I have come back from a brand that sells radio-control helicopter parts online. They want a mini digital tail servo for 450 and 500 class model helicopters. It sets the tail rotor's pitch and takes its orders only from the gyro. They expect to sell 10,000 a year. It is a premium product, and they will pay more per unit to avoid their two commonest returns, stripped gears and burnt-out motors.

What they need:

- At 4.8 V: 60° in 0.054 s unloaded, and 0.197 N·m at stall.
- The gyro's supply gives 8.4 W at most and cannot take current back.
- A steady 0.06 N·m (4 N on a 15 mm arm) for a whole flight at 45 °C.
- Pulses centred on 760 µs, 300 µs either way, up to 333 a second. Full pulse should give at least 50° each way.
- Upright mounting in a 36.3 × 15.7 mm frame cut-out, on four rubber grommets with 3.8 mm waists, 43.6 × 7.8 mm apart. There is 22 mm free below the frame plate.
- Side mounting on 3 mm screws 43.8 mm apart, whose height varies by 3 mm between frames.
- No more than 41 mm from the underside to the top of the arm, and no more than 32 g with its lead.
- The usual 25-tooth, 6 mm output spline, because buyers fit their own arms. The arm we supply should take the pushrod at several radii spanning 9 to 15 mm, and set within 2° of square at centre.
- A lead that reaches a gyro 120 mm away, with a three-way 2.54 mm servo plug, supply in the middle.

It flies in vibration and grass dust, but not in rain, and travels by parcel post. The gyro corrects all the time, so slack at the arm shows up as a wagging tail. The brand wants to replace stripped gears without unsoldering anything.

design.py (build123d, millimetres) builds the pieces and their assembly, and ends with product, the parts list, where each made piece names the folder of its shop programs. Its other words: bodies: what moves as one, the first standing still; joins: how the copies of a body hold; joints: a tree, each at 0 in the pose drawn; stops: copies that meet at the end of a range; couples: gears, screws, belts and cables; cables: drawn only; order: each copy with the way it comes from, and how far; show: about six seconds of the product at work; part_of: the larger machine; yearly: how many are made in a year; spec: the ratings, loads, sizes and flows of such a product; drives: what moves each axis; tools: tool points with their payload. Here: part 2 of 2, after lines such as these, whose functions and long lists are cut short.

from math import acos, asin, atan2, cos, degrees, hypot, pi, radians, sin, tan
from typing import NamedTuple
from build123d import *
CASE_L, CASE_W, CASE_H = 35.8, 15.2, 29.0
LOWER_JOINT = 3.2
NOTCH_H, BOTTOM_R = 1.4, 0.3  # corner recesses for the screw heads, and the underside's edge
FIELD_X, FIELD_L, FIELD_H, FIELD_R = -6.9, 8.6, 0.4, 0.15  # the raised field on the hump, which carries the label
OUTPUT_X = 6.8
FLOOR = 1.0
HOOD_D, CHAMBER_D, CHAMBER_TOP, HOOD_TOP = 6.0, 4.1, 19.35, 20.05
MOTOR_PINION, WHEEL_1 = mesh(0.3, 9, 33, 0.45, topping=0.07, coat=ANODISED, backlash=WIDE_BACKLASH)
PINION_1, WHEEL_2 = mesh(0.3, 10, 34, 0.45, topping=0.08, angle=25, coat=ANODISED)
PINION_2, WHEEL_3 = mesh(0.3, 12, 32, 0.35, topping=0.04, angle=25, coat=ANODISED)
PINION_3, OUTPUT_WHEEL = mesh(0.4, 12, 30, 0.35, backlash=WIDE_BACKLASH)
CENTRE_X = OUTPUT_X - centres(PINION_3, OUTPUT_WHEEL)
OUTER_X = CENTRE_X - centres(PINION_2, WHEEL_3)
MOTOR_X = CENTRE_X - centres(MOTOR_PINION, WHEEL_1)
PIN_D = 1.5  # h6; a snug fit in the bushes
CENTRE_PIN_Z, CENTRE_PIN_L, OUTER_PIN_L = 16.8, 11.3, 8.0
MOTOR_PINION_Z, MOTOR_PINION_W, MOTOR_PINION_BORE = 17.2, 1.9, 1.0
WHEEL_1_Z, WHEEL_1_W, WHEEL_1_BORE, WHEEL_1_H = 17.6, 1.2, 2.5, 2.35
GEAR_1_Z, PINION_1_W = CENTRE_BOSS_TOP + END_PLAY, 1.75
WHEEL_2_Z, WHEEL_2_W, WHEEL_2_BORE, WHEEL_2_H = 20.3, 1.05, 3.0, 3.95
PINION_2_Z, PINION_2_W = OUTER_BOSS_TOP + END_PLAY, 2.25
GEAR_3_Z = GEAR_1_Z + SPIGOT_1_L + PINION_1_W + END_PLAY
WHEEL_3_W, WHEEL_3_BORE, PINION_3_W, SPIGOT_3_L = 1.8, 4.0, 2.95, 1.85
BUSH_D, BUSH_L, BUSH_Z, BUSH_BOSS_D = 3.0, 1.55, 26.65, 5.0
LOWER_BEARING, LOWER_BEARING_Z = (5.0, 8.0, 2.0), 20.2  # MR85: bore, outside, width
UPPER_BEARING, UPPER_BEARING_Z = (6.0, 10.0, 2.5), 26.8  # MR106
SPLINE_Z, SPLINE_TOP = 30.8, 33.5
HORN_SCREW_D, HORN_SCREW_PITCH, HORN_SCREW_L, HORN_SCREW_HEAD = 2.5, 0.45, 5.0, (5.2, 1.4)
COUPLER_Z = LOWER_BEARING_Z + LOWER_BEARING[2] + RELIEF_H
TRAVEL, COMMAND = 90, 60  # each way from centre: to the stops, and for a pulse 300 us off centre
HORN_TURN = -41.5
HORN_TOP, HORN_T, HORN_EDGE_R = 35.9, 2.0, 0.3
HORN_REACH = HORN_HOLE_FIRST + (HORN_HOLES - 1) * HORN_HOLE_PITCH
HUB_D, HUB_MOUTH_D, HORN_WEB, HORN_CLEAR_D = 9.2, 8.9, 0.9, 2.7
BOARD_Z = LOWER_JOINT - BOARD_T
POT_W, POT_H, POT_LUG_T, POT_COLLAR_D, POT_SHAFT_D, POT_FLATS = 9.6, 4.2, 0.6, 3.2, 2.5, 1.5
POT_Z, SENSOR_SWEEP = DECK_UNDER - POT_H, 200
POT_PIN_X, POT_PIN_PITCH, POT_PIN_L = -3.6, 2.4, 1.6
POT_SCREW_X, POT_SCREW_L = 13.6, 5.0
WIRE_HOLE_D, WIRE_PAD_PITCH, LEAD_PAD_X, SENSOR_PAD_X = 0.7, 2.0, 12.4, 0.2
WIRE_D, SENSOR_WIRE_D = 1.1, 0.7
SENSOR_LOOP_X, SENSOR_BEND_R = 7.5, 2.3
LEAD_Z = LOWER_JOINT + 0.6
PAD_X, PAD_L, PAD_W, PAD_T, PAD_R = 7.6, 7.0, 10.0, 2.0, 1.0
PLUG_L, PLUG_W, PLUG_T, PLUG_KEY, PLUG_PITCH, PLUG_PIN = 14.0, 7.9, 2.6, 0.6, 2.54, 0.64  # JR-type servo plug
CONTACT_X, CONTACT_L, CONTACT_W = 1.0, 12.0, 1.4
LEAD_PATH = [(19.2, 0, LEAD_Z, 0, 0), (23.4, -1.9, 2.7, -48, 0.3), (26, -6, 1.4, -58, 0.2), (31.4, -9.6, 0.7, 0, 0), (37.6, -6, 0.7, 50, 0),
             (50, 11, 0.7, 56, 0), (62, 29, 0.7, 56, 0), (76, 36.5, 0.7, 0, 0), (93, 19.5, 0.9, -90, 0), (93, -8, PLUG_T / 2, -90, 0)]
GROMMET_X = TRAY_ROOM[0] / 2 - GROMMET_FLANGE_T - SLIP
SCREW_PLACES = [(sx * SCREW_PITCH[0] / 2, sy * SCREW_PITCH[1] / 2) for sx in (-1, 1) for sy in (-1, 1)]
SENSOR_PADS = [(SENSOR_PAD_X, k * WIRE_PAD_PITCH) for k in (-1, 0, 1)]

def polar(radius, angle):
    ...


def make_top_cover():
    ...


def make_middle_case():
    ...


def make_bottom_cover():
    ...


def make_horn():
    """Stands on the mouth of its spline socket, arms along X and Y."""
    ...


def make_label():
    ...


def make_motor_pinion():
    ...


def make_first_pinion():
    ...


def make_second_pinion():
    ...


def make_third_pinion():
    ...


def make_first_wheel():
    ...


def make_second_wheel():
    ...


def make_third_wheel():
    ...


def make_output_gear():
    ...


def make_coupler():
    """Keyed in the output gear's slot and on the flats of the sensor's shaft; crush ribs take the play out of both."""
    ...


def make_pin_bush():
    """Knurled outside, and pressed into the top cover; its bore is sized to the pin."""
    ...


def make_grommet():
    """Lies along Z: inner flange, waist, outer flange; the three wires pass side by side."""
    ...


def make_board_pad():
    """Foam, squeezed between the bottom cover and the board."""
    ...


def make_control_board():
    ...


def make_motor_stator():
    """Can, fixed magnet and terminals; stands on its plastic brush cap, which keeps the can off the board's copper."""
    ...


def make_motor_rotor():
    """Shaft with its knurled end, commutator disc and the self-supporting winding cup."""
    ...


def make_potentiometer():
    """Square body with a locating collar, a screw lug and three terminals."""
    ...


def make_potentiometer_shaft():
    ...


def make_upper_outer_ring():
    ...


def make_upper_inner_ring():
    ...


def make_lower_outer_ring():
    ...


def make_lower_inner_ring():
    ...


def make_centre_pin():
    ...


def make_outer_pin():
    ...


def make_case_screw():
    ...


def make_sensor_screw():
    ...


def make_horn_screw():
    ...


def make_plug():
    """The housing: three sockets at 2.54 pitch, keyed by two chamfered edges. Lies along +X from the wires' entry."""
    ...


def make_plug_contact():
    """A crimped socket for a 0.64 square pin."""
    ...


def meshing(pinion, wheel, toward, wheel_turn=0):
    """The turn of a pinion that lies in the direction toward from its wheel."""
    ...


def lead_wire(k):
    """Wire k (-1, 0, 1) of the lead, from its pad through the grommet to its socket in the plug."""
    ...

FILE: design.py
def sensor_wire(k):
    """From the sensor's terminal to the board, in a loop that lets the board be lifted out."""
    y, pad_y, top = k * POT_PIN_PITCH, SENSOR_PADS[k + 1][1], POT_Z - POT_PIN_L / 2
    low = top - 2 * SENSOR_BEND_R
    return [["case", [OUTPUT_X + POT_PIN_X, y, top], [1, 0, 0]], ["case", [SENSOR_LOOP_X, y, top], [1, 0, 0]],
            ["case", [SENSOR_LOOP_X + SENSOR_BEND_R, y, top - SENSOR_BEND_R], [0, 0, -1]], ["case", [SENSOR_LOOP_X, y, low], [-1, 0, 0]],
            ["case", [SENSOR_PAD_X + low - LOWER_JOINT, pad_y, low], [-1, 0, 0]], ["case", [SENSOR_PAD_X, pad_y, LOWER_JOINT], [0, 0, -1]]]


if __name__ == "__main__":
    def on_output(z):
        return Location((OUTPUT_X, 0, z), (0, 0, HORN_TURN))

    def on_pin(x, z, turn=0):
        return Location((x, 0, z), (0, 0, turn))

    upside_down = Rot(180, 0, 0)
    case_screw, pin_bush, contact = make_case_screw(), make_pin_bush(), make_plug_contact()
    lead_end = Location(LEAD_PATH[-1][:2], LEAD_PATH[-1][3])
    assembly = Compound(children=[
        Location() * make_middle_case(),  # Middle case-1
        Location() * make_top_cover(),  # Top cover-1
        Location() * make_bottom_cover(),  # Bottom cover-1
        Location((FIELD_X, 0, CASE_H + FIELD_H)) * make_label(),  # Label-1
        *[Location((x, y, NOTCH_H)) * upside_down * case_screw for x, y in SCREW_PLACES],  # Case screw
        Location((MOTOR_X, 0, LOWER_JOINT)) * make_motor_stator(),  # Motor stator-1
        Location((MOTOR_X, 0, LOWER_JOINT)) * make_motor_rotor(),  # Motor rotor-1
        on_pin(MOTOR_X, MOTOR_PINION_Z, meshing(MOTOR_PINION, WHEEL_1, 180)) * make_motor_pinion(),  # Motor pinion-1
        on_pin(CENTRE_X, CENTRE_PIN_Z) * make_centre_pin(),  # Centre pin-1
        on_pin(OUTER_X, HOOD_TOP) * make_outer_pin(),  # Outer pin-1
        *[on_pin(x, BUSH_Z) * pin_bush for x in (CENTRE_X, OUTER_X)],  # Pin bush
        on_pin(CENTRE_X, WHEEL_1_Z) * make_first_wheel(),  # First wheel-1
        on_pin(CENTRE_X, GEAR_1_Z, meshing(PINION_1, WHEEL_2, 0)) * make_first_pinion(),  # First pinion-1
        on_pin(OUTER_X, WHEEL_2_Z) * make_second_wheel(),  # Second wheel-1
        on_pin(OUTER_X, PINION_2_Z, meshing(PINION_2, WHEEL_3, 180)) * make_second_pinion(),  # Second pinion-1
        on_pin(CENTRE_X, GEAR_3_Z + PINION_3_W) * make_third_wheel(),  # Third wheel-1
        on_pin(CENTRE_X, GEAR_3_Z + PINION_3_W + SPIGOT_3_L, meshing(PINION_3, OUTPUT_WHEEL, 180, HORN_TURN)) * upside_down * make_third_pinion(),  # Third pinion-1
        on_output(LOWER_BEARING_Z) * make_output_gear(),  # Output gear-1
        on_output(COUPLER_Z) * make_coupler(),  # Coupler-1
        on_output(LOWER_BEARING_Z) * make_lower_inner_ring(),  # Lower inner ring-1
        on_output(LOWER_BEARING_Z) * make_lower_outer_ring(),  # Lower outer ring-1
        on_output(UPPER_BEARING_Z) * make_upper_inner_ring(),  # Upper inner ring-1
        on_output(UPPER_BEARING_Z) * make_upper_outer_ring(),  # Upper outer ring-1
        on_output(SPLINE_Z) * make_horn(),  # Horn-1
        on_output(SPLINE_TOP + HORN_WEB) * make_horn_screw(),  # Horn screw-1
        Location((OUTPUT_X, 0, POT_Z)) * make_potentiometer(),  # Potentiometer-1
        on_output(POT_Z) * make_potentiometer_shaft(),  # Potentiometer shaft-1
        Location((POT_SCREW_X, 0, POT_Z)) * upside_down * make_sensor_screw(),  # Sensor screw-1
        Location((0, 0, BOARD_Z)) * make_control_board(),  # Control board-1
        Location((PAD_X, 0, FLOOR)) * make_board_pad(),  # Board pad-1
        Location(Plane.YZ.offset(GROMMET_X)) * Location((0, LEAD_Z, 0)) * make_grommet(),  # Grommet-1
        lead_end * make_plug(),  # Plug-1
        *[lead_end * Location((CONTACT_X, k * PLUG_PITCH, PLUG_T / 2)) * contact for k in (-1, 0, 1)],  # Plug contact
    ])

UP, DOWN = [0, 0, 1], [0, 0, -1]
CASE_PLASTIC = {"material": "PA6-GF30", "finish": "#1c1f28 plastic"}
PINION_STEEL = {"material": "alloy steel 42CrMo4", "finish": "blackened steel"}
MOTOR = "coreless DC motor 12 x 13, 4.8 V, 16500 rpm, stall 4.8 mNm at 1.8 A, winding to 125 C, shaft 1.0 with knurled end, clockwise seen from the shaft"
SENSOR = f"servo potentiometer 5k, {POT_W} square, {SENSOR_SWEEP} deg, clockwise toward terminal 3"
PLUG = "servo plug, JR type, 3 sockets 2.54, 3 A"
UPPER, LOWER = "ball bearing MR106 6x10x2.5", "ball bearing MR85 5x8x2"
STALL = 0.197  # N m, as rated; the drive gives 0.233: 4.8 mN m, less 6% lost in lead and bridge, x 83.1 x 62% for four greased meshes and their pins
PUSHROD_FORCE = round(1000 * STALL / HORN_REACH, 1)
OUTER_HOLE = [OUTPUT_X + HORN_REACH * cos(radians(HORN_TURN)), HORN_REACH * sin(radians(HORN_TURN)), HORN_TOP]


def hinge(name, x, **more):
    return {"name": name, "type": "hinge", "on": "case", "moves": name, "at": [x, 0, GEAR_3_Z], "axis": UP, **more}


def geared(follows, drive, pinion, wheel, between):
    return {"follows": follows, "drive": drive, "ratio": -wheel.teeth / pinion.teeth, "between": between}


def put(*copies, way=UP, travel=20):
    return {"put": list(copies), "from": way, "travel": travel}


product = {
    "name": "Mini digital tail servo",
    "yearly": 10000,
    "part_of": "model helicopter",
    "pieces": {
        "Middle case": {"folder": "middle_case", **CASE_PLASTIC},
        "Top cover": {"folder": "top_cover", **CASE_PLASTIC},
        "Bottom cover": {"folder": "bottom_cover", **CASE_PLASTIC},
        "Horn": {"folder": "horn", **CASE_PLASTIC},
        "Label": {"folder": "label", "material": "PET", "finish": "black plastic"},
        "Motor pinion": {"folder": "motor_pinion", "material": "brass C360", "finish": "brass"},
        "First wheel": {"folder": "first_wheel", "material": "aluminium 7075-T6", "finish": "grey anodised aluminium"},
        "First pinion": {"folder": "first_pinion", **PINION_STEEL},
        "Second wheel": {"folder": "second_wheel", "material": "aluminium 7075-T6", "finish": "grey anodised aluminium"},
        "Second pinion": {"folder": "second_pinion", **PINION_STEEL},
        "Third wheel": {"folder": "third_wheel", "material": "aluminium 7075-T6", "finish": "grey anodised aluminium"},
        "Third pinion": {"folder": "third_pinion", **PINION_STEEL},
        "Output gear": {"folder": "output_gear", "material": "alloy steel 42CrMo4", "finish": "blackened steel"},
        "Coupler": {"folder": "coupler", "material": "acetal (POM)", "finish": "white plastic"},
        "Pin bush": {"folder": "pin_bush", "material": "brass C360", "finish": "brass"},
        "Grommet": {"folder": "grommet", "material": "rubber NBR", "finish": "black rubber"},
        "Board pad": {"folder": "board_pad", "material": "foam", "finish": "dark grey foam"},
        "Control board": {"folder": "control_board", "material": "FR4", "finish": "green plastic"},
        "Motor stator": {"bought": MOTOR, "material": "steel", "finish": "zinc steel", "grams": 6.2},
        "Motor rotor": {"bought": MOTOR, "material": "copper", "finish": "copper", "grams": 1.0},
        "Potentiometer": {"bought": SENSOR, "finish": "black plastic", "grams": 0.9},
        "Potentiometer shaft": {"bought": SENSOR, "finish": "brass", "grams": 0.35},
        "Upper outer ring": {"bought": UPPER, "material": "bearing steel 100Cr6", "finish": "steel", "grams": 0.29},
        "Upper inner ring": {"bought": UPPER, "material": "bearing steel 100Cr6", "finish": "steel", "grams": 0.28},
        "Lower outer ring": {"bought": LOWER, "material": "bearing steel 100Cr6", "finish": "steel", "grams": 0.17},
        "Lower inner ring": {"bought": LOWER, "material": "bearing steel 100Cr6", "finish": "steel", "grams": 0.15},
        "Centre pin": {"bought": f"hardened ground dowel pin {PIN_D} h6 x {CENTRE_PIN_L:g}", "material": "bearing steel 100Cr6", "finish": "steel"},
        "Outer pin": {"bought": f"hardened ground dowel pin {PIN_D} h6 x {OUTER_PIN_L:g}", "material": "bearing steel 100Cr6", "finish": "steel"},
        "Case screw": {"bought": "TAPPING 1.7x22", "finish": "blackened steel"},
        "Sensor screw": {"bought": "TAPPING 1.7x5"},
        "Horn screw": {"bought": "binding head screw M2.5 x 5, cross recess, with locking patch", "material": "steel", "finish": "blackened steel",
                       "threads": [{"male": True, "d": HORN_SCREW_D, "pitch": HORN_SCREW_PITCH, "from": [0, 0, 0], "to": [0, 0, -HORN_SCREW_L]}]},
        "Plug": {"bought": PLUG, "finish": "black plastic", "grams": 0.25},
        "Plug contact": {"bought": PLUG, "material": "brass C260", "finish": "brass", "grams": 0.08},
    },
    "bodies": {
        "case": ["Middle case-1"],
        "output": ["Output gear-1", "Coupler-1", "Lower outer ring-1", "Upper inner ring-1", "Horn-1", "Horn screw-1", "Potentiometer shaft-1"],
        "third gear": ["Third wheel-1", "Third pinion-1"],
        "second gear": ["Second wheel-1", "Second pinion-1"],
        "first gear": ["First wheel-1", "First pinion-1"],
        "rotor": ["Motor rotor-1", "Motor pinion-1"],
    },
    # Each bearing is pressed onto crush ribs in the case; its other ring is only shut in.
    "joins": [
        ["Motor pinion-1", "Motor rotor-1", "press"],
        ["First wheel-1", "First pinion-1", "press"],
        ["Second wheel-1", "Second pinion-1", "press"],
        ["Third wheel-1", "Third pinion-1", "press"],
        ["Coupler-1", "Output gear-1", "press"],
        ["Coupler-1", "Potentiometer shaft-1", "press"],
        ["Lower inner ring-1", "Middle case-1", "press"],
        ["Upper outer ring-1", "Top cover-1", "press"],
        ["Horn-1", "Output gear-1", "press"],
        ["Centre pin-1", "Middle case-1", "press"],
        ["Outer pin-1", "Middle case-1", "press"],
        ["Pin bush-1", "Top cover-1", "press"],
        ["Pin bush-2", "Top cover-1", "press"],
        ["Motor stator-1", "Middle case-1", "glue"],
        ["Control board-1", "Motor stator-1", "solder"],
        ["Board pad-1", "Bottom cover-1", "glue"],
        ["Label-1", "Top cover-1", "glue"],
    ],
    "joints": [
        hinge("output", OUTPUT_X, range=[-TRAVEL - HORN_TURN, TRAVEL - HORN_TURN]),
        hinge("third gear", CENTRE_X),
        hinge("second gear", OUTER_X),
        hinge("first gear", CENTRE_X),
        hinge("rotor", MOTOR_X),
    ],
    "stops": [{"joint": "output", "at": side * TRAVEL - HORN_TURN, "between": ["Output gear-1", "Top cover-1"]} for side in (-1, 1)],
    "couples": [
        geared("third gear", "output", PINION_3, OUTPUT_WHEEL, ["Third pinion-1", "Output gear-1"]),
        geared("second gear", "third gear", PINION_2, WHEEL_3, ["Second pinion-1", "Third wheel-1"]),
        geared("first gear", "second gear", PINION_1, WHEEL_2, ["First pinion-1", "Second wheel-1"]),
        geared("rotor", "first gear", MOTOR_PINION, WHEEL_1, ["Motor pinion-1", "First wheel-1"]),
    ],
    # 16,500 rpm, less 4% for the train's drag, through 83.1:1 is 60 degrees in 0.053 s.
    # The rated torque takes 0.5 A, which the bridge keeps smooth: 0.95 W in the warm winding, 57 K over the air at 60 K/W.
    "drives": [{"joint": "output", "by": ["Motor stator-1", "Motor rotor-1"], "rated": 0.066, "peak": STALL, "speed": 1111, "brake": False}],
    "tools": [{"on": "Horn-1", "at": OUTER_HOLE, "payload_kg": round(PUSHROD_FORCE / 9.81, 2)}],
    # Rail VIN: 4.8 V, 1.75 A at stall and at most, from the gyro by the lead's red and brown wires (26 AWG) to J1; it feeds the bridge and the regulator.
    # Rail +3V3: 10 mA from the regulator U2; it feeds the controller U1 and the potentiometer.
    # Motor: bridge Q1 to Q4 (4 A), interlocked by Q5 and Q6, which brakes it between pulses; its two terminals are soldered into the board at M1.
    # Potentiometer: three wires to RV1, the black one from its clockwise end, terminal 3; the wiper is filtered into U1's converter.
    # Command: 460 to 1060 us pulses by the lead's orange wire to U1. There is no holding brake or stop button; taking the supply away stops it.
    # U1's firmware closes the loop, holds a reversal to the stall current, and falls back to 0.5 A when the winding is hot.
    # It slows the motor by shorting it, as a BEC takes no current back. A longer pulse turns the horn clockwise.
    "cables": [
        *[{"d": WIRE_D, "finish": colour, "through": lead_wire(k)} for k, colour in ((-1, "brown plastic"), (0, "red plastic"), (1, "orange plastic"))],
        *[{"d": SENSOR_WIRE_D, "finish": colour, "through": sensor_wire(k)} for k, colour in ((-1, "black plastic"), (0, "yellow plastic"), (1, "red plastic"))],
    ],
    # The lead is threaded through the grommet before it is soldered
    # The board is programmed at TP1, then soldered to the motor; the two go in as one, so the pegs clock them before the glue cures.
    # Teeth and pins take synthetic PTFE grease (friction under 0.12). The centre is stored at TP1 before the bottom cover goes on.
    "order": [
        {"put": ["Middle case-1"]},
        put("Centre pin-1", "Outer pin-1", travel=8),
        put("Potentiometer-1", "Potentiometer shaft-1", way=DOWN, travel=25),
        put("Sensor screw-1", way=DOWN),
        {"group": "motor", "steps": [{"put": ["Motor stator-1", "Motor rotor-1"]}, put("Motor pinion-1", travel=5),
                                     put("Control board-1", way=DOWN, travel=6)]},
        put("Grommet-1", way=DOWN, travel=6),
        put("@motor", way=DOWN),
        {"group": "gear 1", "steps": [{"put": ["First wheel-1"]}, put("First pinion-1", travel=5)]},
        put("@gear 1", travel=12),
        {"group": "gear 2", "steps": [{"put": ["Second wheel-1"]}, put("Second pinion-1", travel=5)]},
        put("@gear 2", travel=12),
        put("Lower outer ring-1", "Lower inner ring-1", travel=6),
        {"group": "output shaft", "steps": [{"put": ["Output gear-1"]}, put("Coupler-1", way=DOWN, travel=6)]},
        put("@output shaft", travel=12),
        {"group": "gear 3", "steps": [{"put": ["Third wheel-1"]}, put("Third pinion-1", way=DOWN, travel=5)]},
        put("@gear 3", travel=14),
        {"group": "cover", "steps": [
            {"put": ["Top cover-1"]},
            put("Pin bush-1", "Pin bush-2", way=DOWN, travel=14),
            put("Upper outer ring-1", "Upper inner ring-1", way=DOWN, travel=14)]},
        put("@cover"),
        {"group": "tray", "steps": [{"put": ["Bottom cover-1"]}, put("Board pad-1", travel=6)]},
        put("@tray", way=DOWN, travel=8),
        put("Case screw-1", "Case screw-2", "Case screw-3", "Case screw-4", way=DOWN, travel=26),
        put("Label-1", travel=8),
        put("Horn-1", travel=8),
        put("Horn screw-1", travel=10),
        put("Plug-1", "Plug contact-1", "Plug contact-2", "Plug contact-3", travel=8),
    ],
    "show": [{"move": {"output": angle - HORN_TURN}, "seconds": seconds} for angle, seconds in
             ((0, 0.8), (COMMAND, 0.9), (-COMMAND, 1.4), (0, 0.9), (15, 0.4), (-15, 0.5), (8, 0.4), (HORN_TURN, 0.8))],
    "spec": {
        "grams": 27.4,
        "volts": 4.8,
        "watts": 8.4,
        "loads": [{"joint": "output", "newton_metres": STALL},
                  {"on": "Horn-1", "newtons": PUSHROD_FORCE, "way": [*polar(1, radians(HORN_TURN + 90)), 0], "at": OUTER_HOLE}],
    },
}
